**Hand-over note: visit to a restaurant equipment rental firm**

They want a self-driving delivery robot with three open trays, to carry dishes between kitchen and tables. They hire by the week, so units are hauled in vans, knocked by trolleys and wiped down by strangers. Volume is 600 a year. It is a middle-priced product.

**Load.** 10 kg a tray, 30 kg in all; somebody will stack 20 kg on one tray. Each tray takes a GN 1/1 container (530 x 325 mm) and items 230 mm tall.

**Size.** Aisles are 700 mm, so at most 550 mm wide. It turns on the spot within 1,000 mm. At most 1,450 mm high, so that waiters see over it. Two people lift it: 60 kg at most.

**Running.** 1.2 m/s, and 13 hours on a charge. Fully loaded it must manage 5° ramps and 10 mm door sills. Indoors, up to 40 °C, with spills from above. Guests must notice it from either side in dim rooms.

**Safety.** An emergency stop to IEC 60204-1 that brings it to rest anywhere on the route and keeps it there. It must also stop when its front touches a chair leg. Staff must be able to push it aside when it is dead.

**Docks.** They keep their own: two sprung pins, 4 mm across, on the centreline at 128 and 93 mm above the floor, with an infrared beacon at about 80 mm. 29.4 V, 4 A. The robot may park 25 mm off centre. Full again within 8 hours.

**Repairs.** Their depot has hand tools only. They want a battery changed in 30 minutes and a cracked body panel in an hour.

**Our side.** We build equipment in small series. There is no money for large moulds at this volume, and two people do the final assembly.

**Design reasoning**

## What the route asks of the wheels

I plan for 52 kg empty, so 82 kg or 804 N loaded. A 5° ramp takes 804 × sin 5° = 70 N, and rolling about 2 %, 16 N. On tyres of 85 mm radius that is 86 / 2 × 0.085 = 3.7 N m a wheel. Gaining 0.5 m/s² adds 41 N and makes it 5.4 N m.

A 6.5 inch hub servo motor gives 5 N m rated and 12 N m peak, and turns at 810°/s, which is 1.2 m/s. It needs no gearbox. Its two bearings stand on both sides of the tyre's middle.

The harder question is grip. Where a ramp begins, a wheel between two castors must drop 284 × 311 / 595 × tan 5° = 13 mm below their line.

## Keeping the tyres down, and the other main choices

| Choice | Option | At the brief's limits | Verdict |
|---|---|---|---|
| Drive wheels | Fixed to the chassis | Hang 13 mm clear at the ramp's foot | No |
| | On springs set for half the empty weight | Still about 255 N on the tyres with 30 kg aboard; a sill would need friction above 1 | No |
| | On rockers with the rear castors | Tyres carry about half of a centred load, some 420 N full; a sill needs friction near 0.55 | Chosen |
| Tower | One column behind the trays | 200 N about 290 mm out: 58 N m at every tray joint | No |
| | A wide upright at each end | About 100 N an end, on a 45 mm bracket | Chosen |
| Body | Large injection mouldings | A mould for a 728 x 482 mm skirt, for 600 a year | No |
| | Vacuum-formed shells | Simple tools; windows are routed | Chosen |

Each rocker pivots 90 mm behind the axle, with the castor's stem 195 mm further back. It swings 5° each way, which moves the wheel 17 mm against the castors' line, so the ramp's 13 mm fits. Rubber buffers on a shoulder screw end the travel.

The front castors carry about 217 N loaded. Lifting wheels of 37.5 mm radius over 10 mm from rest takes 217 × 25.5 / 27.5 = 201 N. The motors' peak is 2 × 12 / 0.085 = 282 N.

The rocker is 30 mm wide and 27 mm deep at its 12 mm bore. Three times the loaded tyre's 209 N, at 90 mm, gives about 17 MPa of bending there. The axle is clamped from below, so four M6 screws release it.

## Base and tower

A 4 mm steel plate carries everything low. Six posts, 177 mm long, hold a 6 mm steel deck over it, and the tower stands on the deck. Width comes from the trays: 500 mm.

The uprights are one hollow section, 204 x 30 mm. Ribs 7.5 mm thick take the trays' M5 threads, and grooves in both edges hold light strips, so light shows on both sides. The front upright also carries the head's cables.

A tray is 582 x 500 mm of 3 mm aluminium with folded edges. The floor between its bends is 570 x 488 mm, enough for GN 1/1. The pitch is 292 mm, which leaves 262 mm under the brackets of the tray above.

## Spills

The deck cover has a 3 mm kerb round its service opening. On the kerb lie a foam gasket and a hatch that is screwed down on metal spigots, so the screws don't squeeze the plastic. Sealant fills the slots round the uprights.

## Pieces

| Pieces | Material | Process |
|---|---|---|
| Bottom plate | S355 steel | Laser, drilled, tapped |
| Deck | S235 steel | Laser, tapped |
| Rockers, pivot forks | Aluminium 6061-T6 | Milled from bar |
| Posts, pillars, spacers | Aluminium 6061-T6 | Turned |
| Pivot pins | Stainless steel 303 | Turned |
| Uprights, ribbed band | Aluminium 6063-T6 | Extruded, sawn |
| Bumper rail | Aluminium 6063-T6 | Flat bar, bent |
| Trays, hatch | Aluminium 5052-H32 | Laser; trays folded |
| Battery box and lid, tray and sensor brackets | DC01 steel | Laser, folded |
| Skirt, contact and head brackets | S235 steel | Laser, folded |
| Skirt, top shell, waist and deck covers | ABS | Vacuum formed, routed |
| Head shell, bezel, cap | ABS | Injection moulded |
| Light covers | PC | Extruded |
| Contacts; their carrier | Brass C360; PC V0 | Sawn, drilled |
| Gasket, battery pads | Foam | Die cut |
| Axle clamp plates | S235 steel | Sawn, drilled |
| Buffers | Natural rubber | Cut from tube |
| Camera windows | Acrylic | Laser |
| Power, interface and drive boards | FR4 | Etched, soldered |

Only the head shell, bezel and cap get injection moulds. Forming asks for draft (3° on the skirt) and generous corners (100 mm). Motors, castors, battery, driver, computers, lidar, cameras, safety edge, screen and switches are bought.

## Stopping

The stop button's first contact goes by wire to the driver's quick-stop input and to a timer. At 1.5 m/s² the robot stops from full speed in 1.2² / 3 = 0.48 m. The timer cuts the drives 2.4 s after the press, whatever the software does. Then transistors short the windings, which brakes with 270 N at 1 m/s. A release button on the head lifts that short while it is held, for pushing; it needs no supply, but the stop button must be out.

A safety edge runs round the nose and 74° into each corner, which spans the base's 482 mm; 52° would leave 26 mm bare on each side. The lidar looks out through a gap under the deck, one camera looks level, and one looks up at table tops.

## Cables

Motor leads leave the hollow axles inward and loop to a clip, with slack for the rocker's swing. Screen and button leads pass the deck in one grommet and rise inside the front upright. The lights' leads drop through the deck at its corners. None runs outside.

## Assembly and service

Base first: rockers, wheels, battery and electronics, then skirt and top shell. The deck is built up aside with its uprights, lights and cover. It drops onto the posts and is held by six M8 screws, reached through the hatch opening. Hatch, trays and head follow. Whether two people can build 600 a year this way is to be timed.

For the battery, the bottom tray (4 screws), hatch (8) and battery lid (4) come off, and it lifts out through the deck's 170 x 490 mm window.

## Check against the brief

| Target | Verdict |
|---|---|
| 10 kg a tray, 30 kg in all, 20 kg on one | Brackets met at rest, at 78 of DC01's 140 MPa with all 200 N at one end's tip; jolts to be worked out, trays to be tested |
| GN 1/1, items 230 mm tall | Met: 570 x 488 mm floor, 262 mm |
| Width 550 mm | Met: 500 mm |
| Turning in 1,000 mm | Met: 833 mm |
| Height 1,450 mm | Met: 1,291 mm over the stop button |
| 60 kg | 52 kg planned; to be weighed |
| 1.2 m/s | 14.1 rad/s × 0.085 m = 1.20 m/s, with nothing to spare; to be tested loaded |
| 13 h | **Not shown**: 539 Wh / 40 W = 13.5 h, but the supplies for computers, screen and lights are sized for 37.5 W, which leaves 2.5 W for driving. The mean draw is to be worked out, then tested; above 41 W the battery must grow |
| 5° ramp, loaded | Met: 3.7 of 5 N m |
| 10 mm sill, loaded | 201 of 282 N; grip to be tested, and with the load far forward it needs a run-up, whose speed is to be worked out; failing that, larger front castors |
| Spills, wiping, vans, 40 °C | To be tested, once the heat inside the closed shells is worked out |
| Seen from both sides | Met: strips in all four edges |
| Emergency stop | On the level it stops in 0.48 m and stays; conformity to IEC 60204-1 is to be tested. **Missed on ramps**: once the drives are cut it creeps at (70 − 16) / 270 = 0.2 m/s on 5°, or at 0.4 m/s without the battery |
| Stop on touch | **Partly missed**: the edge spans the base's 482 mm, but the trays stand 9 mm further out on each side, and from full speed the robot runs on for 0.48 m or more. Glancing touches at the edge's ends are to be tested |
| Pushed when dead | Met on the level: about 16 N loaded, with the release held and the stop button out |
| Dock, 25 mm off centre | Met sideways: 29 mm at the shorter bar. The receiver sits at 80.5 mm, level with the beacon. In height the pins have only 1 mm to spare, which tolerances and wear can use up: bars and slots must be made taller, then tested |
| Full in 8 h | 20.8 / 4 = 5.2 h with the computers off, plus the tapering end. The charge line's diode keeps the battery short of 29.4 V, so a transistor must replace it; to be tested |
| Battery in 30 min | 16 screws, all for hex keys, and the boards' plugs; to be tested |
| Panel in 1 h | To be tested |
| Middle price | Not costed |

Weak spots, all still open:

- Holding on a ramp without power would take spring-applied brakes in the motors. Hired out by the week, any robot may meet a ramp, so all need them.
- The shells are closed rings, so a new skirt, lidar or camera means lifting off the tower. A new deck cover goes on over the uprights from above, so the head, trays, tray brackets, hatch, cap and glued band must come off first, and the uprights must be sealed in again. If a panel takes over the hour, the shells must be split.
- There is no touch sensing at the rear, so it reverses only slowly, to dock or over floor that it has just crossed.
- A side push of roughly 510 × 0.17 / 1.07 = 81 N at the top of an upright tips it empty.

The model that follows has none of these changes yet, nor the table's to the charging contacts and the charge line. All of them hold up its release:

1. Choose hub motors whose brakes hold the loaded robot on 5° and can be lifted by hand when it is dead. Their coils' draw may call for a larger battery.
2. Fit a second safety edge across the rear, clear of the dock, whose outline we need from the firm. When change 3 widens the base, the front edge must widen with it, past the trays' 500 mm. Near people and furniture the robot must go slowly enough to stop within the edge's give; that speed is to be worked out, and leaves 1.2 m/s for clear stretches.
3. Set wheels and castors farther apart, within the 550 mm allowed, and lower the tower if that falls short; ballast would add 60 / 52, or 15 %, at most, since the whole robot, brakes and any larger battery included, must stay within 60 kg. The push to withstand, from trolleys and leaning guests, is to be worked out, then tested.

design.py (build123d, millimetres) builds the pieces and their assembly, and ends with product, the parts list, where each made piece names the folder of its shop programs. Its other words: bodies: what moves as one, the first standing still; joins: how the copies of a body hold; joints: a tree, each at 0 in the pose drawn; holds_by: the pair that keeps a setting, or hand, or load; stops: copies that meet at the end of a range; rolls: how it runs on the floor; cables: drawn only; order: each copy with the way it comes from, and how far; show: about six seconds of the product at work; along: threaded on before the wire is fixed; in_place: wound, tied or threaded where it sits; carries: the load of its use; yearly: how many are made in a year; spec: the ratings, loads, sizes and flows of such a product; drives: what moves each axis; tools: tool points with their payload. Part 1 of 4:

FILE: design.py
"""Restaurant delivery robot: three trays between two uprights, on a base with two front castors and two rockers, each with a hub motor and a rear castor. +Y is forward."""

import functools
import math

from build123d import *


SIDES = (-1, 1)
UP, DOWN = (Align.CENTER, Align.CENTER, Align.MIN), (Align.CENTER, Align.CENTER, Align.MAX)
CLEAR = {3: 3.4, 4: 4.5, 5: 5.5, 6: 6.6, 8: 9, 10: 10.5}  # clearance holes by thread
PITCH = {3: 0.5, 4: 0.7, 5: 0.8, 6: 1, 8: 1.25, 10: 1.5}
TAP_DRILL = {3: 2.5, 4: 3.3, 5: 4.2, 6: 5, 8: 6.8, 10: 8.5}
CAP_HEAD = {3: 5.5, 6: 10, 8: 13}  # ISO 4762
BUTTON_HEAD = {3: (5.7, 1.65), 4: (7.6, 2.2), 5: (9.5, 2.75)}  # ISO 7380
KEY = {3: 2, 4: 2.5, 5: 3, 6: 5, 8: 6}
STEEL, SHEET, ALUMINIUM, PROFILE = "mild steel S235", "steel DC01", "aluminium 6061-T6", "aluminium 6063-T6"
TRAY_SHEET, PLATE_STEEL = "aluminium 5052-H32", "structural steel S355"


def four(x, y):
    """The four corners of a pattern that is symmetric both ways."""
    return [(i * x, j * y) for j in SIDES for i in SIDES]


def tan(degrees):
    return math.tan(math.radians(degrees))


# ---- Castors: twin wheels of 75 on an M10 stem
CASTOR_D, CASTOR_W, CASTOR_TREAD, CASTOR_H, CASTOR_TRAIL = 75, 62, 21.5, 87, 26
CASTOR_STEM, CASTOR_STEM_L, CASTOR_COLLAR, CASTOR_AXLE = 10, 15, 3, 6
REAR_CASTOR_Y = -285
FRONT_CASTORS = [(i * 145, 310) for i in SIDES]

# ---- Chassis
PLATE_W, PLATE_REAR, PLATE_R, PLATE_T = 450, -335, 10, 4
PLATE_FRONT, PLATE_FRONT_R = 376, 128  # its nose carries the bumper's rail
PLATE_TOP = CASTOR_H + PLATE_T
WELL_X, WELL_L = 171, 194  # wells for the wheels
ARM_WELL_X, ARM_WELL_REAR, ARM_WELL_FRONT, LEAD_NOTCH_X, LEAD_NOTCH_W = 119, -66, 34, 84, 30
SHOULDER_Y, STERN_W, STERN_Y = -182, 150, -260  # the rear corners are cut away for the rockers and their castors
POST_D, POST_L, POST_THREAD = 25, 177, 20
POSTS = [(i * x, y) for x, y in ((104, -201), (135, -128), (135, 195)) for i in SIDES]
DECK_W, DECK_L, DECK_T, DECK_SIDE_L, DECK_END_W = 356, 648, 6, 480, 250
DECK_Z = PLATE_TOP + POST_L
DECK_TOP = DECK_Z + DECK_T
DECK_WINDOW_W, DECK_WINDOW_L, DECK_WINDOW_R = 170, 490, 20  # battery, boards, driver and computer come out through it
GROMMET_HOLE, GROMMET_BORE, GROMMET_D, GROMMET_LIP = 20, 15, 24, 2
PHASE_LEAD_D, SENSOR_LEAD_D, LOOP_X, LANE_X, P_CLIP_Y = 4.6, 3.2, 94, 84, -136  # the motors' cables
P_CLIP_D, P_CLIP_W, P_CLIP_T, P_CLIP_GAP, P_CLIP_HOLE, P_CLIP_SCREW, P_CLIP_END = 8, 10, 1.2, 0.2, 4.4, 12, 17

# ---- Hub motor, 6.5 inch; z runs outward from the middle of the tyre
TRACK, TYRE_D, TYRE_W = 404, 170, 50
AXLE_Z = TYRE_D / 2
AXLE_D, AXLE_FLAT, AXLE_FLAT_L, AXLE_END, AXLE_BORE, AXLE_COLLAR = 15, 6, 34, -81, 8, 19
STATOR_D, STATOR_W, STATOR_YOKE, STATOR_ROOT, SLOTS, TOOTH_W = 104, 24, 27, 33, 27, 4
MAGNETS, MAGNET_W, MAGNET_T, AIR_GAP, BACK_IRON_D = 30, 10, 3, 0.5, 118
HALL_R, HALL_STEP, HALL_ARC, HALL_RISE = 51, 3 * 360 / SLOTS, 90, 4.5  # the Hall sensors face the magnets, three slots apart, one to a phase
CUP_D, CUP_RIM, CUP_FLOOR, SIDE_PLATE_T, RIM_SCREW_R = 134, -22, 22, 4, 63
BEARING_D, BEARING_W, BEARING_Z, BEARING_BOSS = 32, 9, (-24, 13), 40  # 6002-2RS

# ---- Suspension. Each arm is a rocker between a drive wheel and a rear castor, so the tyres bear half of the weight, whatever the load and the floor
ARM_X, ARM_W, ARM_TOP, ARM_FOOT_Z, ARM_FOOT_L, ARM_HEEL = 140, 30, 125, 78, 50, -34  # the end of the axle's flat stops on its outer face
BEAM_Z, BEAM_TOP, BEAM_REAR, BEAM_FRONT = 43, 70, -185, -62  # the beam passes under the plate; its top runs between these ends
ARM_LEAN, ARM_ROOT = 30, 9  # its necks lean so far from upright, and its inside corners have this radius
SEAT_FRONT, SEAT_END, SEAT_T = -228, -300, 18  # the rear castor's seat
TAIL_END, TAIL_T = 70, 8  # the arm's tail swings between two buffers
AXLE_SLOT, LEAD_IN = 15.1, 0.5
PIVOT_Y, PIVOT_Z, ARM_SWING = -90, 55, 5  # the wheel moves 17 over or under the plane of the castors; the ends of a 5 degree ramp take 13
BUSH_D, BUSH_L, BUSH_FLANGE, BUSH_FLANGE_T = 12, 10, 18, 1
FORK_W, FORK_L, FORK_H, FORK_WEB, FORK_PLAY, FORK_THREAD = 60, 40, 45, 9, 0.3, 18  # it hangs under the plate
FORK_GAP = ARM_W + 2 * BUSH_FLANGE_T + FORK_PLAY
FORK_SCREWS, FORK_DOWELS, DOWEL_D, DOWEL_L = four(23, 13), [(0, j * 14) for j in SIDES], 5, 12  # the dowels, in H7 holes, aim the wheel
DIAMOND_D, DIAMOND_W, DIAMOND_L, DIAMOND_PRESS = 4.96, 3.6, 7.2, 0.02  # the front one has a diamond head, which takes up the error of the holes' distance
PIN_D, PIN_PLAY, PIN_L, PIN_CHAMFER, CLIP_GROOVE, CLIP_T, CLIP_SLOT = 10, 0.04, 68, 0.8, 8, 1, 1.05  # E-clips DIN 6799
CLIP_X = FORK_W / 2 + 0.5
CLAMP_W, CLAMP_T, CLAMP_THREAD = 30, 12, 15
CLAMP_SCREWS = four(8, 14)  # 5 N m each
GUIDE_Y, GUIDE_SLOT_W, GUIDE_SLOT_L = 48, 14, 30  # a shoulder screw passes the tail's slot
GUIDE_D, GUIDE_L, GUIDE_THREAD, GUIDE_THREAD_L, GUIDE_NECK, GUIDE_NECK_L, GUIDE_HEAD, GUIDE_HEAD_H = 12, 60, 10, 16, 7.9, 3, 18, 8  # ISO 7379
BUFFER_D, BUFFER_BORE, BUFFER_L = 22, 11, 13.5

# ---- Formed shells
SHELL_T, SHELL_DRAFT, SHELL_EDGE, SHELL_SEAM = 2.5, 3, 6, 0.5
SKIRT_W, SKIRT_L, SKIRT_R, SKIRT_Z, SKIRT_TOP = 482, 728, 100, 73, 185
SLOPE_W, SLOPE_L, SLOPE_R, SLOPE_ANGLE, SLOPE_TOP = 456, 702, 87, 28, 232.5
OPENING_W, OPENING_L, OPENING_R = 350, 596, 40  # in skirt and top shell
WAIST_W, WAIST_L, WAIST_R = 398, 644, 58
DRUM_W, DRUM_REAR, DRUM_FRONT, DRUM_R, DRUM_TOP, DRUM_RIM = 340, -295, 228, 60, 255, 10  # set back for the lidar's fan
DRUM_ROOT = (4, 5)  # radii on the free side and on the tool
COVER_W, COVER_L, COVER_R, COVER_Z, COVER_TOP, COVER_EDGE = 432, 662, 80, 252, 288.5, 5.5
COVER_SLOT_PLAY = 1.2  # filled with sealant
COVER_OPENING_W, COVER_OPENING_L, COVER_OPENING_R = 290, 476, 20  # it bares the deck's window and the posts' screws
KERB_W, KERB_H, KERB_ANGLE, KERB_EDGE = 24, 3, 45, 4.5  # a raised rim round the opening turns spills away
KERB_TOP = COVER_TOP + KERB_H
GASKET_W, GASKET_T, GASKET_SQUEEZED, HATCH_T = 20, 5, 3.5, 2  # under the bottom tray
HATCH_Z = KERB_TOP + GASKET_SQUEEZED
HATCH_SCREWS = four((COVER_OPENING_W + GASKET_W) / 2, 85) + four(100, (COVER_OPENING_L + GASKET_W) / 2)
PILLARS = four(186, 150) + [(i * x, y) for x, y in ((66, -309), (78, 309)) for i in SIDES]
PILLAR_D, PILLAR_THREAD, PILLAR_HOLE = 16, 14, 7.5  # wide ends spare the ABS
PILLAR_L = SKIRT_TOP - SHELL_T - PLATE_TOP
SPACER_STUD, SPACER_STUD_L, SPACER_RELIEF, SPACER_ROOT, SPACER_THREAD = 6, 10, 2, 4.6, 10
SPIGOT_D, SPIGOT_HOLE, SPIGOT_L = 8, 9, SHELL_T + GASKET_SQUEEZED  # the hatch is screwed down on the spigots, not on the ABS
SHELL_SPACER_L, DECK_SPACER_L = SLOPE_TOP - SHELL_T - SKIRT_TOP, KERB_TOP - SHELL_T - DECK_TOP
SHELL_WASHER_D, SHELL_WASHER_T = 12, 1  # captive on the shells' screws
SKIRT_SCREW_Y, SKIRT_SCREW_Z = 167, 98
EAR_W, EAR_T, EAR_X, EAR_TOP, EAR_SCREWS = 30, 3, 208, 107, [(216, j * 8) for j in SIDES]  # the brackets behind those screws
SWITCH_Z, SWITCH_HOLE, SWITCH_THROW, POWER_SWITCH_X = 211, 6.2, 24, 100
LUG_PITCH = 4.6  # with its lever up, the switch joins its middle lug to the lower one

# ---- Charging contacts; the upper bar is the longer
CONTACT_Z, CONTACT_L, CONTACT_H, CONTACT_DEEP, CONTACT_FACE = (128, 93), (64, 62), 6, 12, -362.5
RECEIVER_Z, RECEIVER_L = 80.5, 34
REAR_HOLE_Z, REAR_HOLE_D = 118.5, 5.5  # under the upper bar
CONTACT_SCREW_X, RECEIVER_SCREW_X, CONTACT_THREAD = 22, 12, 7
RECEIVER_LEAD_HOLE, RECEIVER_LEAD_Z = 12, 83  # passes a JST PH plug of three poles
SLEEVE_D, SLEEVE_HOLE = 5, 5.2  # brass between terminal and contact
CARRIER_W, CARRIER_Z, CARRIER_TOP, CARRIER_T = 112, 74, 150, 8
CARRIER_Y = CONTACT_FACE + CONTACT_DEEP + CARRIER_T
CARRIER_SCREWS = [(i * 47, z) for z in (110, 140) for i in SIDES]
BRACKET_T, CONTACT_BRACKET_T, CONTACT_FOOT_END, CONTACT_ARCH_W = 2, 3, -296, 66
CONTACT_FOOT_SCREWS = [(i * 47, y) for y in (-324, -305) for i in SIDES]

# ---- Sensors
LIDAR_Y, LIDAR_Z, LIDAR_W, LIDAR_BASE_H, LIDAR_HEAD_D, LIDAR_H, LIDAR_HOLE = 272, 210, 76, 19, 66, 41, 72
LIDAR_SCREWS = four(28, 16)
CAMERA_W, CAMERA_H, CAMERA_Z, CAMERA_SCREW_X = 90, 25, 150, 22.5
CAMERA_TILT, CAMERA_RISE, MAST_KNEE = 35, 11, 173.5  # the second camera looks up, and sees table tops to 0.2 m before the bumper
CAMERA_PLUG_W, CAMERA_PLUG_H = 16, 10  # for a USB-C plug
WINDOW_W, WINDOW_H, WINDOW_R, WINDOW_LAP, WINDOW_T, UPPER_WINDOW_Z = 112, 28, 8, 7, 2, 207.5
MAST_W, MAST_FOOT_W, MAST_Y, MAST_FOOT_END = 92, 126, 322, 276  # bracket of lidar and camera
MAST_SCREWS = [(i * 55, y) for y in (286, 308) for i in SIDES]

# ---- Bumper: a safety edge on a rail round the plate's nose. Its face, at y = 398, leads the screen by 13.5
BUMPER_H, BUMPER_T, BUMPER_WRAP = 20, 25, 74  # it runs so many degrees round each corner, and is as wide as the skirt
RAIL_T, RAIL_R, RAIL_THREAD, RAIL_SCREW_X, RAIL_SCREW_ANGLE = 10, 120, 13, 60, 40
NOSE_X, NOSE_Y = PLATE_W / 2 - PLATE_FRONT_R, PLATE_FRONT - PLATE_FRONT_R  # the centre of the right corner
NOTCH_REAR, NOTCH_TOP, NOTCH_R = 282, PLATE_TOP + BUMPER_H + 2, 3  # in the skirt's front, from side to side

# ---- Battery and electronics
BATTERY_W, BATTERY_L, BATTERY_H = 140, 190, 72  # 7S8P of 18650 cells
BOX_T, BOX_H, BOX_L = 1.5, 58, 242
PAD_W, PAD_L, PAD_R, PAD_T, PAD_SQUEEZED, PAD_Y, PAD_Z = 100, 40, 4, 5, 3.5, 65, 28  # foam on all six sides of the pack
BOX_SCREWS = four(50, 112)
LID_H = BATTERY_H + 2 * PAD_SQUEEZED + BOX_T
LID_Z = PLATE_TOP + LID_H  # the underside of its top
BOARD_W, BOARD_L, BOARD_T, BOARD_R, BOARD_STANDOFF_L, CLINCH_HOLE = 130, 88, 1.6, 3, 10, 4.2
BOARD_HOLES, POWER_Y, INTERFACE_Y = [(x, j * 39) for j in SIDES for x in (-60, 0, 60)], -46, 46
BOARD_Z = LID_Z + BOARD_STANDOFF_L
POWER_PLUGS = {"battery": (52, 20), "drive": (16, -37), "charge": (46, -38), "switch": (44, 37), "stop": (-16, 37), "computer": (-46, 36), "head": (-33, 36), "link": (16, 37)}
INTERFACE_PLUGS = {"link": (16, -37), "can": (-42, -37), "dock": (-20, -37), "drive": (44, -37), "serial": (-18, 37), "bumper": (44, 37),
                   **{f"light {n}": place for n, place in enumerate(four(58, 14), 1)}}
LINK_PITCH = 2.5  # JST XH
DRIVER_W, DRIVER_L, DRIVER_H, DRIVER_Y, DRIVER_SCREWS = 150, 97, 31, -205, four(69, 30)
COMPUTER_W, COMPUTER_L, COMPUTER_H, COMPUTER_Y, COMPUTER_SCREWS = 150, 90, 40, 185, four(69, 30)
UNIT_FLANGE_W, UNIT_FLANGE_T = 12, 4
DRIVE_BOARD_T, DRIVE_STANDOFF_L = 2, 40  # the drive board stands over the driver, and is as large
DRIVE_BOARD_Z = PLATE_TOP + UNIT_FLANGE_T + DRIVE_STANDOFF_L
DRIVE_PLUGS = {"battery": (48, 33), "driver": (48, 4), "left": (-40, -36), "right": (40, -36), "supply": (-56, 41), "link": (-40, 41), "release": (-66, 6), "stop": (-66, 18)}
MOTOR_PLUG_PEG, MOTOR_PLUG_PEG_D = (8.2, -5.6), 1.8  # Molex Mega-Fit

# ---- Uprights and lights
UPRIGHT_W, UPRIGHT_D, UPRIGHT_L, UPRIGHT_Y, UPRIGHT_R = 204, 30, 800, 307, 2.5
UPRIGHT_TOP = DECK_TOP + UPRIGHT_L
UPRIGHT_WALL, UPRIGHT_WEB_X, RIB_W, RIB_T = 2.5, 27, 9, 7.5  # ribs take the trays' threads
PORTS, PORT_D, PORT_THREAD = four(86, 7.5), 5, 20  # screw ports, tapped M6
PORT_CLEAR = 7  # coarse, so that the uprights can be set to the trays
GROOVE_MOUTH, GROOVE_DEEP = 13.6, 4.5
GROOVE_FLOOR, GROOVE_LIP = 16.6, 2.5  # undercut for the light cover's feet
LENS_PLAY, LENS_T, LENS_L = 0.4, 1, UPRIGHT_L - 1.5  # it grows 0.7 more than the upright at 40 C
LAMPS, LAMP_PITCH, LAMP_Z, LAMP_W, LAMP_H, STRIP_W, STRIP_T = 23, 33.3, 318, 5, 1.6, 10, 0.5
LIGHT_LEAD_HOLE, LEAD_BUSH_D, LEAD_BUSH_BORE, LIGHT_LEADS = 12, 12.6, 10, four(UPRIGHT_W / 2, UPRIGHT_Y)  # they pass a JST XH plug of two poles
BAND_Z, BAND_L, BAND_H, BAND_T, BAND_RIB, BAND_RIBS = 622, UPRIGHT_W - 2, 28, 1.6, 6, 3
CAP_Z, CAP_SIDE_H, CAP_H, CAP_EDGE = 1064, 19, 28, 3.5
CAP_PLAY_X, CAP_PLAY_Y, CAP_RIB_T, CAP_RIB_X, CAP_DRAFT = 0.8, 0.5, 1.4, (30, 75), 1
CAP_SCREW_Z = (CAP_Z + UPRIGHT_TOP) / 2
CAP_SHIFT = CAP_PLAY_Y - (UPRIGHT_TOP - CAP_Z) * tan(CAP_DRAFT)  # its screws hold it against the upright's inner face

# ---- Trays
TRAY_W, TRAY_T, TRAY_R, TRAY_LIP, TRAY_FLANGE, TRAY_FLANGE_TOP_W = 500, 3, 58, 15, 22, 250
TRAY_PLAY = 1  # at each end
TRAY_L = 2 * UPRIGHT_Y - UPRIGHT_D - 2 * TRAY_PLAY
TRAY_Z = [320 + k * 292 for k in range(3)]
ANGLE_W, ANGLE_REACH, ANGLE_H, ANGLE_SCREW_X, ANGLE_SCREW_Z = 180, 45, 27, 55, -16  # brackets under the trays
TRAY_SCREW_X, TRAY_SCREW_Y, TRAY_SLOT_L = 70, 17, 7.5  # upright, through slots in the tray's floor, so far from the upright
CLINCH_NUT_D, CLINCH_NUT_H, CLINCH_NUT_HOLE, CLINCH_NUT_SHANK = 8.7, 2, 6.4, 0.9  # M5

# ---- Head; its own z points out of the screen, from the seam between shell and bezel
HEAD_W, HEAD_H, HEAD_R, HEAD_DEEP, HEAD_EDGE, HEAD_TILT, HEAD_Y, HEAD_Z = 284, 194, 28, 37, 7, 25, 334, 1181
MOULD_WALL, HEAD_DRAFT, STEP_W, STEP_H, STEP_PLAY = 2.5, 1.5, 1.1, 2, 0.2
NECK = [(0, 206, 291, 5), (30, 210, 291, 12), (65, 226, 290, 24), (100, 242, 286, 32), (135, 248, 278, 34), (166, 248, 270, 34)]  # height, width, back, corner
NECK_WINDOW_W, NECK_WINDOW_REAR, NECK_WINDOW_FRONT = 196, 294, 328.5
BEZEL_H, BEZEL_EDGE = 12, 4
HEAD_SCREWS = [(0, 84), *four(131, 68)]
WELL_D, WELL_FLOOR, PILOT_D, BOSS_D, BOSS_DRAFT = 6.6, -6.5, 2.3, 6, 0.6  # for tapping screws of 2.9
GRILLE_D, GRILLE_PITCH, GRILLE_COUNT, GRILLE_Y = 3, 9, (13, 5), -4
GLASS_W, GLASS_H, GLASS_T, PANEL_W, PANEL_H, PANEL_T = 246, 156, 1.2, 230, 144, 8  # 10.1 inch touch panel
GLASS_PLAY = 0.6
SCREEN_BOARD_Y, SCREEN_BOARD_W, SCREEN_BOARD_L, SCREEN_BOSS_H = -42, 130, 56, 4
SCREEN_SCREWS = [(x, y + SCREEN_BOARD_Y) for x, y in four(60, 23)]
SCREEN_SOCKETS = {"power": (-SCREEN_BOARD_W / 2, 10, 90, (8, 8, 6)), "network": (-SCREEN_BOARD_W / 2, -8, 90, (16, 21, 13.5)),  # mouth, turn and size
                  "left": (50, SCREEN_BOARD_L / 2, 0, (8, 8, 5)), "right": (-50, SCREEN_BOARD_L / 2, 0, (8, 8, 5))}
HEAD_BRACKET_T, HEAD_BRACKET_Z, HEAD_BRACKET_W, HEAD_BRACKET_TOP = 4, -24, 128, 75
HEAD_FOOT_W, HEAD_WEB_Y, HEAD_GROMMET_Z = 193, 17, 33
HEAD_BOSSES = [(i * 58, y) for y in (20, 68) for i in SIDES]
SPEAKERS, SPEAKER_W, SPEAKER_CUT, SPEAKER_DEEP, SPEAKER_SCREWS = [(i * 27, 6) for i in SIDES], 40, 37, 18, four(16.5, 16.5)
STOP_X, STOP_Z, STOP_HEAD_D, STOP_RISE, STOP_TRAVEL = 76, -15, 30, 27, 4
STOP_THREAD, STOP_HOLE, STOP_COLLAR = 16, 16.2, 20  # 16 mm panel switch
STOP_POLES, STOP_POLE_PITCH, STOP_TABS_END = 3, 6, 34
STOP_TABS = [((1 - k) * STOP_POLE_PITCH, j * 6.5) for k in range(STOP_POLES) for j in SIDES]
RELEASE_Z, RELEASE_THREAD, RELEASE_THREAD_L, RELEASE_HOLE = -15, 12, 12, 12.2  # 12 mm panel button in the head's right side; held in, it frees the wheels for pushing
RELEASE_HEAD_D, RELEASE_HEAD_H, RELEASE_BUTTON_D, RELEASE_TRAVEL, RELEASE_DEEP, RELEASE_TAB_X, RELEASE_TABS_END = 14, 1.5, 9, 1.5, 18, 2.5, 23
RELEASE_NUT_Z, RELEASE_NUT_T = -2, 3

# ---- The load: plates (place, diameter, count) and a tub
PLATE_RISE, PLATE_DISH = 10, 22
STACKS = {"front": ((-118, 158, 1), 250, 14), "middle": ((-32, -85, 1), 250, 19), "low": ((5, 105, 0), 250, 7), "small": ((75, -125, 0), 200, 4)}
TUB_W, TUB_L, TUB_H, TUB_Y, TUB_RIM, TUB_BAND = 470, 120, 135, -222, 18, 20

# ---- Places
HEAD = Plane((0, HEAD_Y, HEAD_Z), (-1, 0, 0), (0, 1, tan(HEAD_TILT))).location
SEAT = Pos(0, UPRIGHT_Y, UPRIGHT_TOP)
STOP = Pos(STOP_X, HEAD_H / 2 + STOP_Z * tan(HEAD_DRAFT), STOP_Z) * Rot(-90 - HEAD_DRAFT, 0, 0)
RELEASE = Pos(-HEAD_W / 2 - RELEASE_Z * tan(HEAD_DRAFT), 0, RELEASE_Z) * Rot(0, -90 - HEAD_DRAFT, 0) * Rot(0, 0, 90)
SWITCH = Plane((POWER_SWITCH_X, (SWITCH_Z - SKIRT_TOP) * tan(SLOPE_ANGLE) - SLOPE_L / 2, SWITCH_Z), (0, tan(SLOPE_ANGLE), 1), (0, -1, tan(SLOPE_ANGLE))).location
WHEELS = [Plane((i * TRACK / 2, 0, AXLE_Z), (0, i, 0), (i, 0, 0)).location for i in SIDES]
ENDS = [Pos(0, -UPRIGHT_Y), Pos(0, UPRIGHT_Y) * Rot(0, 0, 180)]  # rear and front upright; their own +y faces the trays
EDGES = [Pos(i * UPRIGHT_W / 2, j * UPRIGHT_Y) * Rot(0, 0, 90 - 90 * i) for j in SIDES for i in SIDES]  # the four light grooves; their own +x faces out
FLIP, FORWARD, BACKWARD = Rot(180, 0, 0), Rot(-90, 0, 0), Rot(90, 0, 0)  # turn z to -z, +y and -y
CAMERAS = [Pos(0, MAST_Y, CAMERA_Z) * FORWARD, Pos(0, MAST_Y, MAST_KNEE) * Rot(CAMERA_TILT, 0, 0) * Pos(0, 0, CAMERA_RISE) * FORWARD]
UPPER_WINDOW = Pos(0, SLOPE_L / 2 - (UPPER_WINDOW_Z - SKIRT_TOP) * tan(SLOPE_ANGLE), UPPER_WINDOW_Z) * Rot(SLOPE_ANGLE - 90, 0, 0)
EARS = [Pos(0, j * SKIRT_SCREW_Y) * Rot(0, 0, 90 - 90 * i) for j in SIDES for i in SIDES]  # their own +x faces out


def skirt_front(z):
    """A place on the skirt's front wall, with its z pointing out."""
    return Pos(0, SKIRT_L / 2 - (z - SKIRT_Z) * tan(SHELL_DRAFT), z) * Rot(SHELL_DRAFT - 90, 0, 0)


def skirt_side(z):
    """A place on the skirt's right wall, with its z pointing out."""
    return Pos(SKIRT_W / 2 - (z - SKIRT_Z) * tan(SHELL_DRAFT), 0, z) * Rot(0, 90 - SHELL_DRAFT, 0)


# ---------------------------------------------------------------- shapes that several pieces share


def folded(points, t):
    """The section of a strip that is bent along points to an inside radius of t; the points lie in the middle of the metal."""
    middle = [Vector(p) for p in points]
    lefts = [Vector(a.Y - b.Y, b.X - a.X).normalized() for a, b in zip(middle, middle[1:])]
    turns = list(zip([lefts[0], *lefts], [*lefts, lefts[-1]]))
    left, right = ([p + (m + n) * (side * t / 2 / (1 + m.dot(n))) for p, (m, n) in zip(middle, turns)] for side in (1, -1))
    with BuildSketch() as section:
        Polygon(*right, *reversed(left), align=None)
        for k in range(1, len(points) - 1):
            inner, outer = (left[k], right[k]) if lefts[k - 1].cross(lefts[k]).Z > 0 else (right[k], left[k])
            fillet(section.vertices().sort_by_distance(outer)[0], 2 * t)
            fillet(section.vertices().sort_by_distance(inner)[0], t)
    return section.sketch


def corners(builder, t):
    """The edges that run through a sheet of thickness t."""
    return builder.edges().filter_by(GeomType.LINE).filter_by(lambda e: abs(e.length - t) < 1e-3)


def through(places, d, plane=Plane.XY, depth=None):
    """Round holes square to the plane, right through or to a depth, as a solid to take away."""
    with BuildPart() as holes:
        with BuildSketch(plane):
            with Locations(*places):
                Circle(d / 2)
        extrude(amount=depth or 1000, both=depth is None)
    return holes.part


def blind_thread(d, depth):
    """A tapped hole from z = 0 down, with its drilled run-out and the drill's point, as a solid to take away."""
    r, drilled = TAP_DRILL[d] / 2, depth + 4 * PITCH[d]
    with BuildPart() as hole:
        with BuildSketch(Plane.XZ):
            Polygon((0, 0), (d / 2, 0), (d / 2, -depth), (r, -depth), (r, -drilled), (0, -drilled - r * tan(31)), align=None)
        revolve(axis=Axis.Z)
    return hole.part


def hood(w, l, r, z, top, draft, edge, inset=0, below=0, y=0):
    """A drafted solid, w x l at the height z, with a rounded top edge. With an inset it is the room inside a wall of that thickness; it runs on below z by below."""
    less = inset / math.cos(math.radians(draft)) - below * tan(draft)
    with BuildPart() as body:
        with BuildSketch(Plane.XY.offset(z - below)):
            with Locations((0, y)):
                RectangleRounded(w - 2 * less, l - 2 * less, r - less)
        extrude(amount=top - inset - z + below, taper=draft)
        fillet(body.edges().group_by(Axis.Z)[-1], edge - inset)
    return body.part


# ---------------------------------------------------------------- chassis

DRIVER_STUDS, UNIT_SCREWS = [(x, y + DRIVER_Y) for x, y in DRIVER_SCREWS], [(x, y + COMPUTER_Y) for x, y in COMPUTER_SCREWS]
P_CLIP_SCREWS = [(i * (LANE_X + P_CLIP_SCREW), P_CLIP_Y) for i in SIDES]
EAR_FOOT_SCREWS = [(i * x, j * SKIRT_SCREW_Y + y) for i, j in four(1, 1) for x, y in EAR_SCREWS]
PLATE_TAPPED = [*BOX_SCREWS, *MAST_SCREWS, *CONTACT_FOOT_SCREWS, *DRIVER_STUDS, *UNIT_SCREWS, *P_CLIP_SCREWS, *EAR_FOOT_SCREWS]
PIVOT_SCREWS, PIVOT_DOWELS = ([(i * ARM_X + x, PIVOT_Y + y) for i in SIDES for x, y in pattern] for pattern in (FORK_SCREWS, FORK_DOWELS))
GUIDES = [(i * ARM_X, GUIDE_Y) for i in SIDES]
FOOT_SCREWS = [(x, j * UPRIGHT_Y + y) for j in SIDES for x, y in PORTS]


def on_nose(i, radius, angle):
    """A point at that radius in the nose's left (i = -1) or right corner, so many degrees round from straight ahead."""
    return i * (NOSE_X + radius * math.sin(math.radians(angle))), NOSE_Y + radius * math.cos(math.radians(angle))


RAIL_SCREWS = [place for i in SIDES for place in ((i * RAIL_SCREW_X, NOSE_Y + RAIL_R), on_nose(i, RAIL_R, RAIL_SCREW_ANGLE))]


def make_bottom_plate():
    with BuildSketch() as well:
        with Locations((WELL_X, 0)):
            Rectangle(PLATE_W / 2, WELL_L, align=(Align.MIN, Align.CENTER))
        with Locations((ARM_WELL_X, ARM_WELL_REAR)):
            Rectangle(WELL_X - ARM_WELL_X, ARM_WELL_FRONT - ARM_WELL_REAR, align=(Align.MIN, Align.MIN))
        with Locations((LEAD_NOTCH_X, 0)):
            Rectangle(PLATE_W / 2, LEAD_NOTCH_W, align=(Align.MIN, Align.CENTER))
        fillet(well.vertices(), PLATE_T)
    half = [(STERN_W / 2, PLATE_REAR), (STERN_W / 2, STERN_Y), (ARM_WELL_X, STERN_Y + ARM_WELL_X - STERN_W / 2), (ARM_WELL_X, SHOULDER_Y), (PLATE_W / 2, SHOULDER_Y), (PLATE_W / 2, PLATE_FRONT)]
    with BuildPart() as plate:
        with BuildSketch() as plan:
            Polygon(*half, *[(-x, y) for x, y in reversed(half)], align=None)
            fillet(plan.vertices().filter_by(lambda v: v.Y < 0), PLATE_T)
            fillet(plan.vertices().group_by(Axis.Y)[-1], PLATE_FRONT_R)
            add([well.sketch, mirror(well.sketch, Plane.YZ, mode=Mode.PRIVATE)], mode=Mode.SUBTRACT)
            RectangleRounded(BATTERY_W - 50, BATTERY_L - 60, 20, mode=Mode.SUBTRACT)  # window under the battery box
        extrude(amount=PLATE_T)
        fillet(corners(plate, PLATE_T).filter_by(lambda e: abs(e.center().X) > PLATE_W / 2 - 1 and abs(e.center().Y) < WELL_L / 2 + 1), PLATE_R)
        for places, d in ((FRONT_CASTORS + GUIDES, CLEAR[10]), (POSTS, CLEAR[8]), (PIVOT_SCREWS + PILLARS, CLEAR[6]), (RAIL_SCREWS, CLEAR[5]), (PIVOT_DOWELS, DOWEL_D), (PLATE_TAPPED, 4)):
            add(through(places, d), mode=Mode.SUBTRACT)
    return plate.part


def along_nose(section, radius):
    """A section (outward, up), swept round the plate's nose at that radius."""
    with BuildPart() as bar:
        with BuildLine() as way:
            CenterArc((-NOSE_X, NOSE_Y), radius, 90 + BUMPER_WRAP, -BUMPER_WRAP)
            Line(on_nose(-1, radius, 0), on_nose(1, radius, 0))
            CenterArc((NOSE_X, NOSE_Y), radius, 90, -BUMPER_WRAP)
        sweep(Plane(on_nose(-1, radius, BUMPER_WRAP), (-tan(BUMPER_WRAP), 1, 0), (1, tan(BUMPER_WRAP), 0)) * section, way.line)
    return bar.part


def make_bumper_rail():
    with BuildSketch() as section:
        Rectangle(RAIL_T, BUMPER_H, align=(Align.CENTER, Align.MIN))
    with BuildPart() as rail:
        add(along_nose(section.sketch, RAIL_R))
        with Locations(*[Pos(x, y) * FLIP for x, y in RAIL_SCREWS]):
            add(blind_thread(5, RAIL_THREAD), mode=Mode.SUBTRACT)
    return rail.part


EAR_HOLE = Pos(0, 0, EAR_T - CASTOR_H) * skirt_side(SKIRT_SCREW_Z) * Pos(0, 0, -SHELL_T)


def make_skirt_bracket():
    """It hangs under the plate, and its ear leans with the skirt's wall."""
    t = EAR_T
    foot, top = t / 2, EAR_TOP - CASTOR_H + t
    knee, tip = (skirt_side(z + CASTOR_H - t).position.X - (SHELL_T + t / 2) / math.cos(math.radians(SHELL_DRAFT)) for z in (foot, top))
    with BuildPart() as bracket:
        with BuildSketch(Plane.XZ):
            add(folded([(EAR_X, foot), (knee, foot), (tip, top)], t))
        extrude(amount=EAR_W / 2, both=True)
        fillet(corners(bracket, t), 4)
        add(through(EAR_SCREWS, CLEAR[4]), mode=Mode.SUBTRACT)
        add(through([(0, 0)], 4, Plane(EAR_HOLE), -t), mode=Mode.SUBTRACT)
    return bracket.part


def tapped_bar(d, length, thread, depth):
    """A round bar with a blind thread in each end."""
    with BuildPart() as bar:
        Cylinder(d / 2, length, align=UP)
        chamfer(bar.edges().filter_by(GeomType.CIRCLE), 0.5)
        with Locations(Pos(0, 0, length), FLIP):
            add(blind_thread(thread, depth), mode=Mode.SUBTRACT)
    return bar.part


def make_post():
    return tapped_bar(POST_D, POST_L, 8, POST_THREAD)


def make_pillar():
    return tapped_bar(PILLAR_D, PILLAR_L, SPACER_STUD, PILLAR_THREAD)


def spacer(length, spigot=0):
    """A round spacer that stands on z = 0, with a stud below and an M4 thread above. It is screwed in hand tight, with a plastic-safe thread lock."""
    stud, root, r = SPACER_STUD / 2, SPACER_ROOT / 2, PILLAR_D / 2
    top = [(SPIGOT_D / 2, length), (SPIGOT_D / 2, length + spigot - LEAD_IN), (SPIGOT_D / 2 - LEAD_IN, length + spigot)] if spigot else []
    with BuildPart() as body:
        with BuildSketch(Plane.XZ):
            Polygon((0, -SPACER_STUD_L), (stud - 1, -SPACER_STUD_L), (stud, 1 - SPACER_STUD_L), (stud, -SPACER_RELIEF), (root, -SPACER_RELIEF), (root, 0),
                    (r - LEAD_IN, 0), (r, LEAD_IN), (r, length - LEAD_IN), (r - LEAD_IN, length), *top, (0, length + spigot), align=None)
        revolve(axis=Axis.Z)
        with Locations((0, 0, length + spigot)):
            add(blind_thread(4, SPACER_THREAD), mode=Mode.SUBTRACT)
    return body.part


def make_shell_spacer():
    return spacer(SHELL_SPACER_L)


def make_deck_spacer():
    return spacer(DECK_SPACER_L, SPIGOT_L)


def make_deck():
    with BuildPart() as deck:
        with BuildSketch() as plan:
            Polygon(*[(i * u, j * v) for i, j, way in ((1, 1, 1), (-1, 1, -1), (-1, -1, 1), (1, -1, -1))
                      for u, v in ((DECK_W / 2, DECK_SIDE_L / 2), (DECK_END_W / 2, DECK_L / 2))[::way]], align=None)
            fillet(plan.vertices(), 15)
            RectangleRounded(DECK_WINDOW_W, DECK_WINDOW_L, DECK_WINDOW_R, mode=Mode.SUBTRACT)
        extrude(amount=DECK_T)
        for places, d in ((POSTS, CLEAR[8]), (FOOT_SCREWS, PORT_CLEAR), (HATCH_SCREWS, SPACER_STUD), ([(0, UPRIGHT_Y)], GROMMET_HOLE),
                          (LIGHT_LEADS, LIGHT_LEAD_HOLE)):
            add(through(places, d), mode=Mode.SUBTRACT)
    return deck.part


# ---------------------------------------------------------------- suspension


def arm_outline():
    """The arm from the side, as (y, z): the castor's seat, a neck down to the beam, a neck up to the axle's foot, and the tail."""
    lean, seat_top, tail = tan(ARM_LEAN), CASTOR_H + SEAT_T, ARM_TOP - TAIL_T
    inside = [(SEAT_FRONT, CASTOR_H), (ARM_HEEL, ARM_FOOT_Z), (ARM_FOOT_L / 2, tail), (BEAM_FRONT, BEAM_TOP), (BEAM_REAR, BEAM_TOP)]
    knees = [(SEAT_FRONT + (CASTOR_H - BEAM_Z) * lean, BEAM_Z), (ARM_HEEL - (ARM_FOOT_Z - BEAM_Z) * lean, BEAM_Z),
             (BEAM_FRONT + (ARM_TOP - BEAM_TOP) * lean, ARM_TOP), (BEAM_REAR - (seat_top - BEAM_TOP) * lean, seat_top)]
    with BuildSketch() as outline:
        Polygon((SEAT_END, CASTOR_H), inside[0], *knees[:2], inside[1], (ARM_FOOT_L / 2, ARM_FOOT_Z), inside[2], (TAIL_END, tail), (TAIL_END, ARM_TOP),
                knees[2], *inside[3:], knees[3], (SEAT_END, seat_top), align=None)
        fillet([outline.vertices().sort_by_distance(corner)[0] for corner in inside + knees], ARM_ROOT)
    return outline.sketch


def make_arm():
    with BuildPart() as arm:
        extrude(Plane.YZ * arm_outline(), ARM_W / 2, both=True)
        add(through([(PIVOT_Y, PIVOT_Z)], BUSH_D, Plane.YZ), mode=Mode.SUBTRACT)  # H7
        chamfer(arm.edges().filter_by(GeomType.CIRCLE).filter_by(lambda e: e.is_closed), LEAD_IN)
        with Locations((0, 0, AXLE_Z + AXLE_FLAT)):
            Box(ARM_W, AXLE_SLOT, AXLE_D, align=DOWN, mode=Mode.SUBTRACT)  # its floor bears on the axle's flat
        chamfer(arm.edges().filter_by(Axis.X).filter_by(lambda e: abs(e.center().Y) < AXLE_SLOT).group_by(Axis.Z)[0], LEAD_IN)
        with Locations(*[Pos(x, y, ARM_FOOT_Z) * FLIP for x, y in CLAMP_SCREWS]):
            add(blind_thread(6, CLAMP_THREAD), mode=Mode.SUBTRACT)
        with BuildSketch(Plane.XY.offset(ARM_TOP)):
            with Locations((0, GUIDE_Y)):
                SlotOverall(GUIDE_SLOT_L, GUIDE_SLOT_W, rotation=90)
        extrude(amount=-TAIL_T, mode=Mode.SUBTRACT)
        add(through([(0, REAR_CASTOR_Y)], CASTOR_STEM), mode=Mode.SUBTRACT)  # tapped; the stem goes in with thread lock
    return arm.part


def make_pivot_fork():
    """It seats at z = 0, with its cheeks down."""
    with BuildPart() as fork:
        Box(FORK_W, FORK_L, FORK_H, align=DOWN)
        add(through([(0, PIVOT_Z - CASTOR_H)], PIN_D, Plane.YZ), mode=Mode.SUBTRACT)  # H7, reamed in line
        chamfer(fork.edges().filter_by(GeomType.CIRCLE), LEAD_IN)
        with Locations((0, 0, -FORK_WEB)):
            Box(FORK_GAP, FORK_L, FORK_H, align=DOWN, mode=Mode.SUBTRACT)
        chamfer(fork.edges().filter_by(Axis.Y).group_by(Axis.Z)[0].filter_by(lambda e: abs(e.center().X) < FORK_W / 2 - 1), LEAD_IN)
        add(through(FORK_DOWELS, DOWEL_D), mode=Mode.SUBTRACT)
        with Locations(*FORK_SCREWS):
            add(blind_thread(6, FORK_THREAD), mode=Mode.SUBTRACT)
    return fork.part


def make_pivot_pin():
    with BuildPart() as pin:
        Cylinder((PIN_D - PIN_PLAY) / 2, PIN_L)
        chamfer(pin.edges().filter_by(GeomType.CIRCLE), PIN_CHAMFER)
        with Locations(Pos(0, 0, CLIP_X), FLIP * Pos(0, 0, CLIP_X)):
            Cylinder(PIN_D, CLIP_SLOT, align=UP, mode=Mode.SUBTRACT)
            Cylinder(CLIP_GROOVE / 2, CLIP_SLOT, align=UP)
    return pin.part


def make_clamp_plate():
    """It bears on the axle alone, and stays 0.5 short of the arm. With it off, the wheel drops out below."""
    with BuildPart() as plate:
        Box(CLAMP_W, ARM_FOOT_L, CLAMP_T, align=UP)
        add(through(CLAMP_SCREWS, CLEAR[6]), mode=Mode.SUBTRACT)
    return plate.part


def tube(outer, inner, length):
    with BuildPart() as body:
        Cylinder(outer / 2, length, align=UP)
        Cylinder(inner / 2, length, align=UP, mode=Mode.SUBTRACT)
    return body.part


def make_buffer():
    return tube(BUFFER_D, BUFFER_BORE, BUFFER_L)


# ---------------------------------------------------------------- battery box, brackets and contacts

BOARD_STANDOFFS = [(x, y + middle) for middle in (POWER_Y, INTERFACE_Y) for x, y in BOARD_HOLES]


def make_battery_box():
    x = BATTERY_W / 2 + PAD_SQUEEZED + BOX_T / 2
    with BuildPart() as box:
        with BuildSketch(Plane.XZ):
            add(folded([(-x, BOX_H), (-x, BOX_T / 2), (x, BOX_T / 2), (x, BOX_H)], BOX_T))
        extrude(amount=BOX_L / 2, both=True)
        fillet(corners(box, BOX_T), 20)
        add(through(BOX_SCREWS, CLEAR[4]), mode=Mode.SUBTRACT)
    return box.part


def make_battery_lid():
    y, foot, top = BATTERY_L / 2 + PAD_SQUEEZED + BOX_T / 2, BOX_T / 2, LID_H - BOX_T / 2
    with BuildPart() as lid:
        with BuildSketch(Plane.YZ):
            add(folded([(-BOX_L / 2, foot), (-y, foot), (-y, top), (y, top), (y, foot), (BOX_L / 2, foot)], BOX_T))
        extrude(amount=BATTERY_W / 2 - 1.5, both=True)
        fillet(corners(lid, BOX_T), 4)
        add(through(BOX_SCREWS, CLEAR[4]), mode=Mode.SUBTRACT)
        add(through(BOARD_STANDOFFS, CLINCH_HOLE), mode=Mode.SUBTRACT)
    return lid.part


def make_battery_pad():
    """Foam, which box and lid squeeze by 30%."""
    with BuildPart() as pad:
        with BuildSketch():
            RectangleRounded(PAD_W, PAD_L, PAD_R)
        extrude(amount=PAD_T)
    return pad.part


def make_sensor_bracket():
    t, top, end = BRACKET_T, LIDAR_Z - PLATE_TOP - BRACKET_T / 2, LIDAR_Y - LIDAR_W / 2
    web, knee = MAST_Y - t / 2, MAST_KNEE - PLATE_TOP - t / 2 * tan(CAMERA_TILT / 2)
    with BuildPart() as bracket:
        with BuildSketch(Plane.YZ):
            add(folded([(MAST_FOOT_END, t / 2), (web, t / 2), (web, knee), (web - (top - knee) * tan(CAMERA_TILT), top), (end, top)], t))
        extrude(amount=MAST_W / 2, both=True)
        fillet(corners(bracket, t).group_by(Axis.Z)[-1], 5)
        with BuildSketch():
            with Locations((0, MAST_FOOT_END)):
                RectangleRounded(MAST_FOOT_W, MAST_Y - 3 * t - MAST_FOOT_END, 4, align=(Align.CENTER, Align.MIN))
        extrude(amount=t)
        add(through(MAST_SCREWS, CLEAR[4]), mode=Mode.SUBTRACT)
        add(through([(x, y + LIDAR_Y) for x, y in LIDAR_SCREWS], CLEAR[3], Plane.XY.offset(top - t), 2 * t), mode=Mode.SUBTRACT)
        with BuildSketch(*[Plane(Pos(0, 0, -PLATE_TOP) * seat) for seat in CAMERAS]):
            SlotOverall(CAMERA_PLUG_W, CAMERA_PLUG_H)
            with GridLocations(2 * CAMERA_SCREW_X, 0, 2, 1):
                Circle(CLEAR[3] / 2)
        extrude(amount=-t, mode=Mode.SUBTRACT)
    return bracket.part


def make_contact_bracket():
    t, top = CONTACT_BRACKET_T, CARRIER_TOP - PLATE_TOP
    with BuildPart() as bracket:
        with BuildSketch(Plane.YZ):
            add(folded([(CONTACT_FOOT_END, t / 2), (CARRIER_Y + t / 2, t / 2), (CARRIER_Y + t / 2, top)], t))
        extrude(amount=CARRIER_W / 2, both=True)
        fillet(corners(bracket, t), 4)
        with Locations((0, CARRIER_Y, 0)):  # an arch leaves the contacts' screws free
            Box(CONTACT_ARCH_W, 56, 2 * (top - 12), mode=Mode.SUBTRACT)
        fillet(corners(bracket, t).filter_by(lambda e: abs(abs(e.center().X) - CONTACT_ARCH_W / 2) < 0.01), 4)
        add(through(CONTACT_FOOT_SCREWS, CLEAR[4]), mode=Mode.SUBTRACT)
        add(through([(x, z - PLATE_TOP) for x, z in CARRIER_SCREWS], CLEAR[3], Plane.XZ), mode=Mode.SUBTRACT)
    return bracket.part


CONTACT_SCREWS = [*[(i * CONTACT_SCREW_X, z) for z in CONTACT_Z for i in SIDES], *[(i * RECEIVER_SCREW_X, RECEIVER_Z) for i in SIDES]]
TERMINAL_SCREWS = CONTACT_SCREWS[1:3]
CARRIER_HOLES = {CLEAR[3]: [s for s in CONTACT_SCREWS if s not in TERMINAL_SCREWS], SLEEVE_HOLE: TERMINAL_SCREWS, RECEIVER_LEAD_HOLE: [(0, RECEIVER_LEAD_Z)]}


def make_contact_carrier():
    with BuildPart() as carrier:
        with Locations((0, CARRIER_Z)):
            Box(CARRIER_W, CARRIER_TOP - CARRIER_Z, CARRIER_T, align=(Align.CENTER, Align.MIN, Align.MIN))
        for d, places in {3: CARRIER_SCREWS, **CARRIER_HOLES}.items():
            add(through(places, d), mode=Mode.SUBTRACT)
    return carrier.part


def contact_bar(length):
    with BuildPart() as bar:
        Box(length, CONTACT_H, CONTACT_DEEP, align=UP)
        with Locations(*[Pos(i * CONTACT_SCREW_X, 0) * FLIP for i in SIDES]):
            add(blind_thread(3, CONTACT_THREAD), mode=Mode.SUBTRACT)
    return bar.part


def make_upper_contact():
    return contact_bar(CONTACT_L[0])


def make_lower_contact():
    return contact_bar(CONTACT_L[1])


def bare_board(w=BOARD_W, l=BOARD_L, t=BOARD_T, holes=BOARD_HOLES, d=3.2):
    with BuildPart() as board:
        with BuildSketch():
            RectangleRounded(w, l, BOARD_R)
        extrude(amount=t)
        add(through(holes, d), mode=Mode.SUBTRACT)
    return board.part

def make_drive_board():
    with BuildPart() as board:
        add(bare_board(DRIVER_W, DRIVER_L, DRIVE_BOARD_T, DRIVER_SCREWS, 4.3))
        add(through([Vector(DRIVE_PLUGS[side]) + Vector(MOTOR_PLUG_PEG) for side in ("left", "right")], MOTOR_PLUG_PEG_D), mode=Mode.SUBTRACT)
    return board.part


def make_power_board():
    return bare_board()


def make_interface_board():
    return bare_board()


# ---------------------------------------------------------------- formed shells


def skirt_body(inset=0, below=0):
    return hood(SKIRT_W, SKIRT_L, SKIRT_R, SKIRT_Z, SKIRT_TOP, SHELL_DRAFT, SHELL_EDGE, inset, below)


def skirt_opening():
    with BuildSketch() as opening:
        RectangleRounded(OPENING_W, OPENING_L, OPENING_R)
        with Locations((0, OPENING_L / 2)):
            RectangleRounded(MAST_W + 12, 2 * (MAST_Y + CAMERA_H + 2) - OPENING_L, 6)  # round the sensor bracket and the upper camera
    return opening.sketch


def skirt_slots():
    """Seen from behind: the slots of the two contacts and of the dock's receiver, and the small hole between them."""
    with BuildSketch() as slots:
        for z, length in (*zip(CONTACT_Z, CONTACT_L), (RECEIVER_Z, RECEIVER_L)):
            with Locations((0, z)):
                RectangleRounded(length + 3, CONTACT_H + 1.6, 2)
        with Locations((0, REAR_HOLE_Z)):
            Circle(REAR_HOLE_D / 2)
    return slots.sketch


def window_opening(z=0):
    """A camera's window, at the height z.."""
    with BuildSketch() as window:
        with Locations((0, z)):
            RectangleRounded(WINDOW_W, WINDOW_H, WINDOW_R)
    return window.sketch


SKIRT_SCREWS = [ear * skirt_side(SKIRT_SCREW_Z) for ear in EARS]


def make_skirt():
    with BuildPart() as skirt:
        add(skirt_body())
        add(skirt_body(SHELL_T, 1), mode=Mode.SUBTRACT)
        extrude(Pos(0, 0, SKIRT_TOP) * skirt_opening(), -SHELL_T, mode=Mode.SUBTRACT)
        extrude(Plane.XZ * skirt_slots(), SKIRT_L, mode=Mode.SUBTRACT)
        extrude(Plane.XZ * window_opening(CAMERA_Z), -SKIRT_L, mode=Mode.SUBTRACT)
        with BuildSketch(Plane.YZ):  # the notch over the bumper
            with Locations((NOTCH_REAR, NOTCH_TOP)):
                RectangleRounded(SKIRT_L, NOTCH_TOP, NOTCH_R, align=(Align.MIN, Align.MAX))
        extrude(amount=SKIRT_W, both=True, mode=Mode.SUBTRACT)
        add(through(PILLARS, PILLAR_HOLE), mode=Mode.SUBTRACT)
        with Locations(*SKIRT_SCREWS):
            Cylinder(CLEAR[5] / 2, 4 * SHELL_T, mode=Mode.SUBTRACT)
    return skirt.part


def top_shell_body(inset=0, below=0):
    return hood(SLOPE_W, SLOPE_L, SLOPE_R, SKIRT_TOP, SLOPE_TOP, SLOPE_ANGLE, SHELL_EDGE, inset, below)


def top_shell_opening():
    with BuildSketch() as opening:
        RectangleRounded(OPENING_W, OPENING_L, OPENING_R)
        with Locations((0, LIDAR_Y)):
            Circle(LIDAR_HOLE / 2)
    return opening.sketch


def make_top_shell():
    with BuildPart() as shell:
        add(top_shell_body(0, -SHELL_SEAM))
        add(top_shell_body(SHELL_T, 1), mode=Mode.SUBTRACT)
        extrude(Pos(0, 0, SLOPE_TOP) * top_shell_opening(), -SHELL_T, mode=Mode.SUBTRACT)
        add(through(PILLARS, CLEAR[5]), mode=Mode.SUBTRACT)
        extrude(UPPER_WINDOW * window_opening(), 2 * SHELL_T, both=True, mode=Mode.SUBTRACT)
        with Locations(SWITCH):
            Cylinder(SWITCH_HOLE / 2, 4 * SHELL_T, mode=Mode.SUBTRACT)
    return shell.part


def waist_outline(grow=0):
    with BuildSketch() as outline:
        RectangleRounded(WAIST_W + 2 * grow, WAIST_L + 2 * grow, WAIST_R + grow)
    return outline.sketch


def waist_body(inset=0, grow=0):
    """The floor and the drum on it, as a solid. With an inset it is the room under them; grow widens the floor."""
    floor = SLOPE_TOP + SHELL_T - inset
    with BuildPart() as waist:
        extrude(Pos(0, 0, floor) * waist_outline(grow), -SHELL_T - inset)
        add(hood(DRUM_W, DRUM_FRONT - DRUM_REAR, DRUM_R, SLOPE_TOP + SHELL_T, DRUM_TOP, SHELL_DRAFT, SHELL_EDGE, inset, inset, (DRUM_FRONT + DRUM_REAR) / 2))
        root = waist.faces().filter_by(Plane.XY).filter_by(lambda f: abs(f.center().Z - floor) < 0.01)[0]
        fillet(root.inner_wires()[0].edges(), DRUM_ROOT[bool(inset)])
    return waist.part


def waist_openings():
    with BuildSketch() as openings:
        with Locations((0, (DRUM_FRONT + DRUM_REAR) / 2)):
            RectangleRounded(DRUM_W - 2 * DRUM_RIM, DRUM_FRONT - DRUM_REAR - 2 * DRUM_RIM, DRUM_R - DRUM_RIM - 5)
        with Locations((0, LIDAR_Y)):
            Circle(LIDAR_HOLE / 2)
    return openings.sketch


def make_waist_cover():
    with BuildPart() as waist:
        add(waist_body())
        add(waist_body(SHELL_T, 5), mode=Mode.SUBTRACT)
        extrude(waist_openings(), DRUM_TOP, mode=Mode.SUBTRACT)
        add(through(PILLARS, CLEAR[5]), mode=Mode.SUBTRACT)
    return waist.part


def deck_cover_opening(grow=0):
    with BuildSketch() as opening:
        RectangleRounded(COVER_OPENING_W + 2 * grow, COVER_OPENING_L + 2 * grow, COVER_OPENING_R + grow)
    return opening.sketch


def deck_cover_body(inset=0, below=0):
    """The cover with its raised middle, as a solid. With an inset it is the room under it."""
    foot = KERB_W + KERB_H * tan(KERB_ANGLE)
    with BuildPart() as body:
        add(hood(COVER_W, COVER_L, COVER_R, COVER_Z, COVER_TOP, SHELL_DRAFT, COVER_EDGE, inset, below))
        add(hood(COVER_OPENING_W + 2 * foot, COVER_OPENING_L + 2 * foot, COVER_OPENING_R + foot, COVER_TOP, KERB_TOP, KERB_ANGLE, KERB_EDGE, inset, inset))
        root = body.faces().filter_by(Plane.XY).filter_by(lambda f: abs(f.center().Z - COVER_TOP + inset) < 0.01)[0]
        fillet(root.inner_wires()[0].edges(), KERB_EDGE - SHELL_T + inset)
    return body.part


def upright_outline(grow=0):
    with BuildSketch() as outline:
        RectangleRounded(UPRIGHT_W + 2 * grow, UPRIGHT_D + 2 * grow, UPRIGHT_R + grow)
    return outline.sketch


def deck_cover_slots():
    with BuildSketch() as slots:
        with Locations(*ENDS):
            add(upright_outline(COVER_SLOT_PLAY))
    return slots.sketch


def make_deck_cover():
    with BuildPart() as cover:
        add(deck_cover_body())
        add(deck_cover_body(SHELL_T, 1), mode=Mode.SUBTRACT)
        extrude(deck_cover_slots(), KERB_TOP, mode=Mode.SUBTRACT)
        extrude(deck_cover_opening(), KERB_TOP, mode=Mode.SUBTRACT)
        add(through(HATCH_SCREWS, SPIGOT_HOLE), mode=Mode.SUBTRACT)
    return cover.part


def make_upright_seal():
    """Sealant, which fills the deck cover's slot round an upright.."""
    with BuildPart() as seal:
        with BuildSketch():
            add(upright_outline(COVER_SLOT_PLAY))
            add(upright_outline(), mode=Mode.SUBTRACT)
        extrude(amount=-SHELL_T)
    return seal.part


def make_hatch_gasket():
    """Closed-cell foam, which the hatch squeezes by 30%."""
    with BuildPart() as gasket:
        with BuildSketch():
            add(deck_cover_opening(GASKET_W))
            add(deck_cover_opening(), mode=Mode.SUBTRACT)
        extrude(amount=GASKET_T)
        add(through(HATCH_SCREWS, SPIGOT_HOLE), mode=Mode.SUBTRACT)
    return gasket.part


def make_hatch():
    with BuildPart() as hatch:
        extrude(deck_cover_opening(KERB_W), HATCH_T)
        add(through(HATCH_SCREWS, CLEAR[4]), mode=Mode.SUBTRACT)
    return hatch.part


def make_camera_window():
    with BuildPart() as pane:
        with BuildSketch():
            RectangleRounded(WINDOW_W + 2 * WINDOW_LAP, WINDOW_H + 2 * WINDOW_LAP, 10)
        extrude(amount=WINDOW_T)
    return pane.part


# ---------------------------------------------------------------- uprights and trays


def light_groove(play=0):
    """The light groove's T section; x = 0 is the upright's edge."""
    mouth, floor, lip = GROOVE_MOUTH / 2 - play, GROOVE_FLOOR / 2 - play, GROOVE_LIP + play
    half = [(0, mouth), (-lip, mouth), (-lip, floor), (-GROOVE_DEEP, floor)]
    return half + [(x, -y) for x, y in reversed(half)]


def upright_section():
    wall, face = UPRIGHT_WALL, UPRIGHT_D / 2 - UPRIGHT_WALL
    with BuildSketch() as voids:
        RectangleRounded(UPRIGHT_W - 2 * (GROOVE_DEEP + wall), 2 * face, 1)
        with Locations((-UPRIGHT_WEB_X, 0), (UPRIGHT_WEB_X, 0)):
            Rectangle(wall, UPRIGHT_D, mode=Mode.SUBTRACT)
        with Locations(*[(i * ANGLE_SCREW_X, face) for i in SIDES]):
            rise = RIB_T - wall
            Polygon((-RIB_W / 2 - rise, 0), (-RIB_W / 2, -rise), (RIB_W / 2, -rise), (RIB_W / 2 + rise, 0), align=None, mode=Mode.SUBTRACT)
        with Locations(*PORTS):
            Circle(PORT_D / 2 + wall + 0.5, mode=Mode.SUBTRACT)
        with Locations(*[(x + math.copysign(5, x), y + math.copysign(2.5, y)) for x, y in PORTS]):  # ties each port into its corner
            Rectangle(10, 5, mode=Mode.SUBTRACT)
        fillet(voids.vertices(), 1)
    with BuildSketch() as section:
        RectangleRounded(UPRIGHT_W, UPRIGHT_D, UPRIGHT_R)
        with Locations(Pos(UPRIGHT_W / 2, 0), Pos(-UPRIGHT_W / 2, 0) * Rot(0, 0, 180)):
            Polygon(*light_groove(), align=None, mode=Mode.SUBTRACT)
        add(voids.sketch, mode=Mode.SUBTRACT)
        with Locations(*PORTS):
            Circle(PORT_D / 2, mode=Mode.SUBTRACT)
    return section.sketch


UPRIGHT_HOLES = [(i * ANGLE_SCREW_X, z + ANGLE_SCREW_Z - DECK_TOP) for z in TRAY_Z for i in SIDES]
CAP_HOLES = [(i * ANGLE_SCREW_X, CAP_SCREW_Z - DECK_TOP) for i in SIDES]


@functools.cache
def upright():
    with BuildPart() as body:
        extrude(upright_section(), UPRIGHT_L)
        add(through(UPRIGHT_HOLES, 5, Plane.XZ, -UPRIGHT_D), mode=Mode.SUBTRACT)
        add(through(PORTS, 6, depth=PORT_THREAD), mode=Mode.SUBTRACT)
    return body.part


def make_front_upright():
    with BuildPart() as body:
        add(upright())
        add(through(PORTS, 6, Plane.XY.offset(UPRIGHT_L), -PORT_THREAD), mode=Mode.SUBTRACT)
    return body.part


def make_rear_upright():
    with BuildPart() as body:
        add(upright())
        add(through(CAP_HOLES, 4, Plane.XZ, -UPRIGHT_D), mode=Mode.SUBTRACT)
    return body.part


def lens_section():
    with BuildSketch() as section:
        Polygon(*light_groove(LENS_PLAY), align=None)
        with Locations((-LENS_T, 0)):
            Rectangle(GROOVE_DEEP, GROOVE_MOUTH - 2 * (LENS_PLAY + LENS_T), align=(Align.MAX, Align.CENTER), mode=Mode.SUBTRACT)
    return section.sketch


def make_light_cover():
    with BuildPart() as cover:
        extrude(lens_section(), LENS_L)
    return cover.part
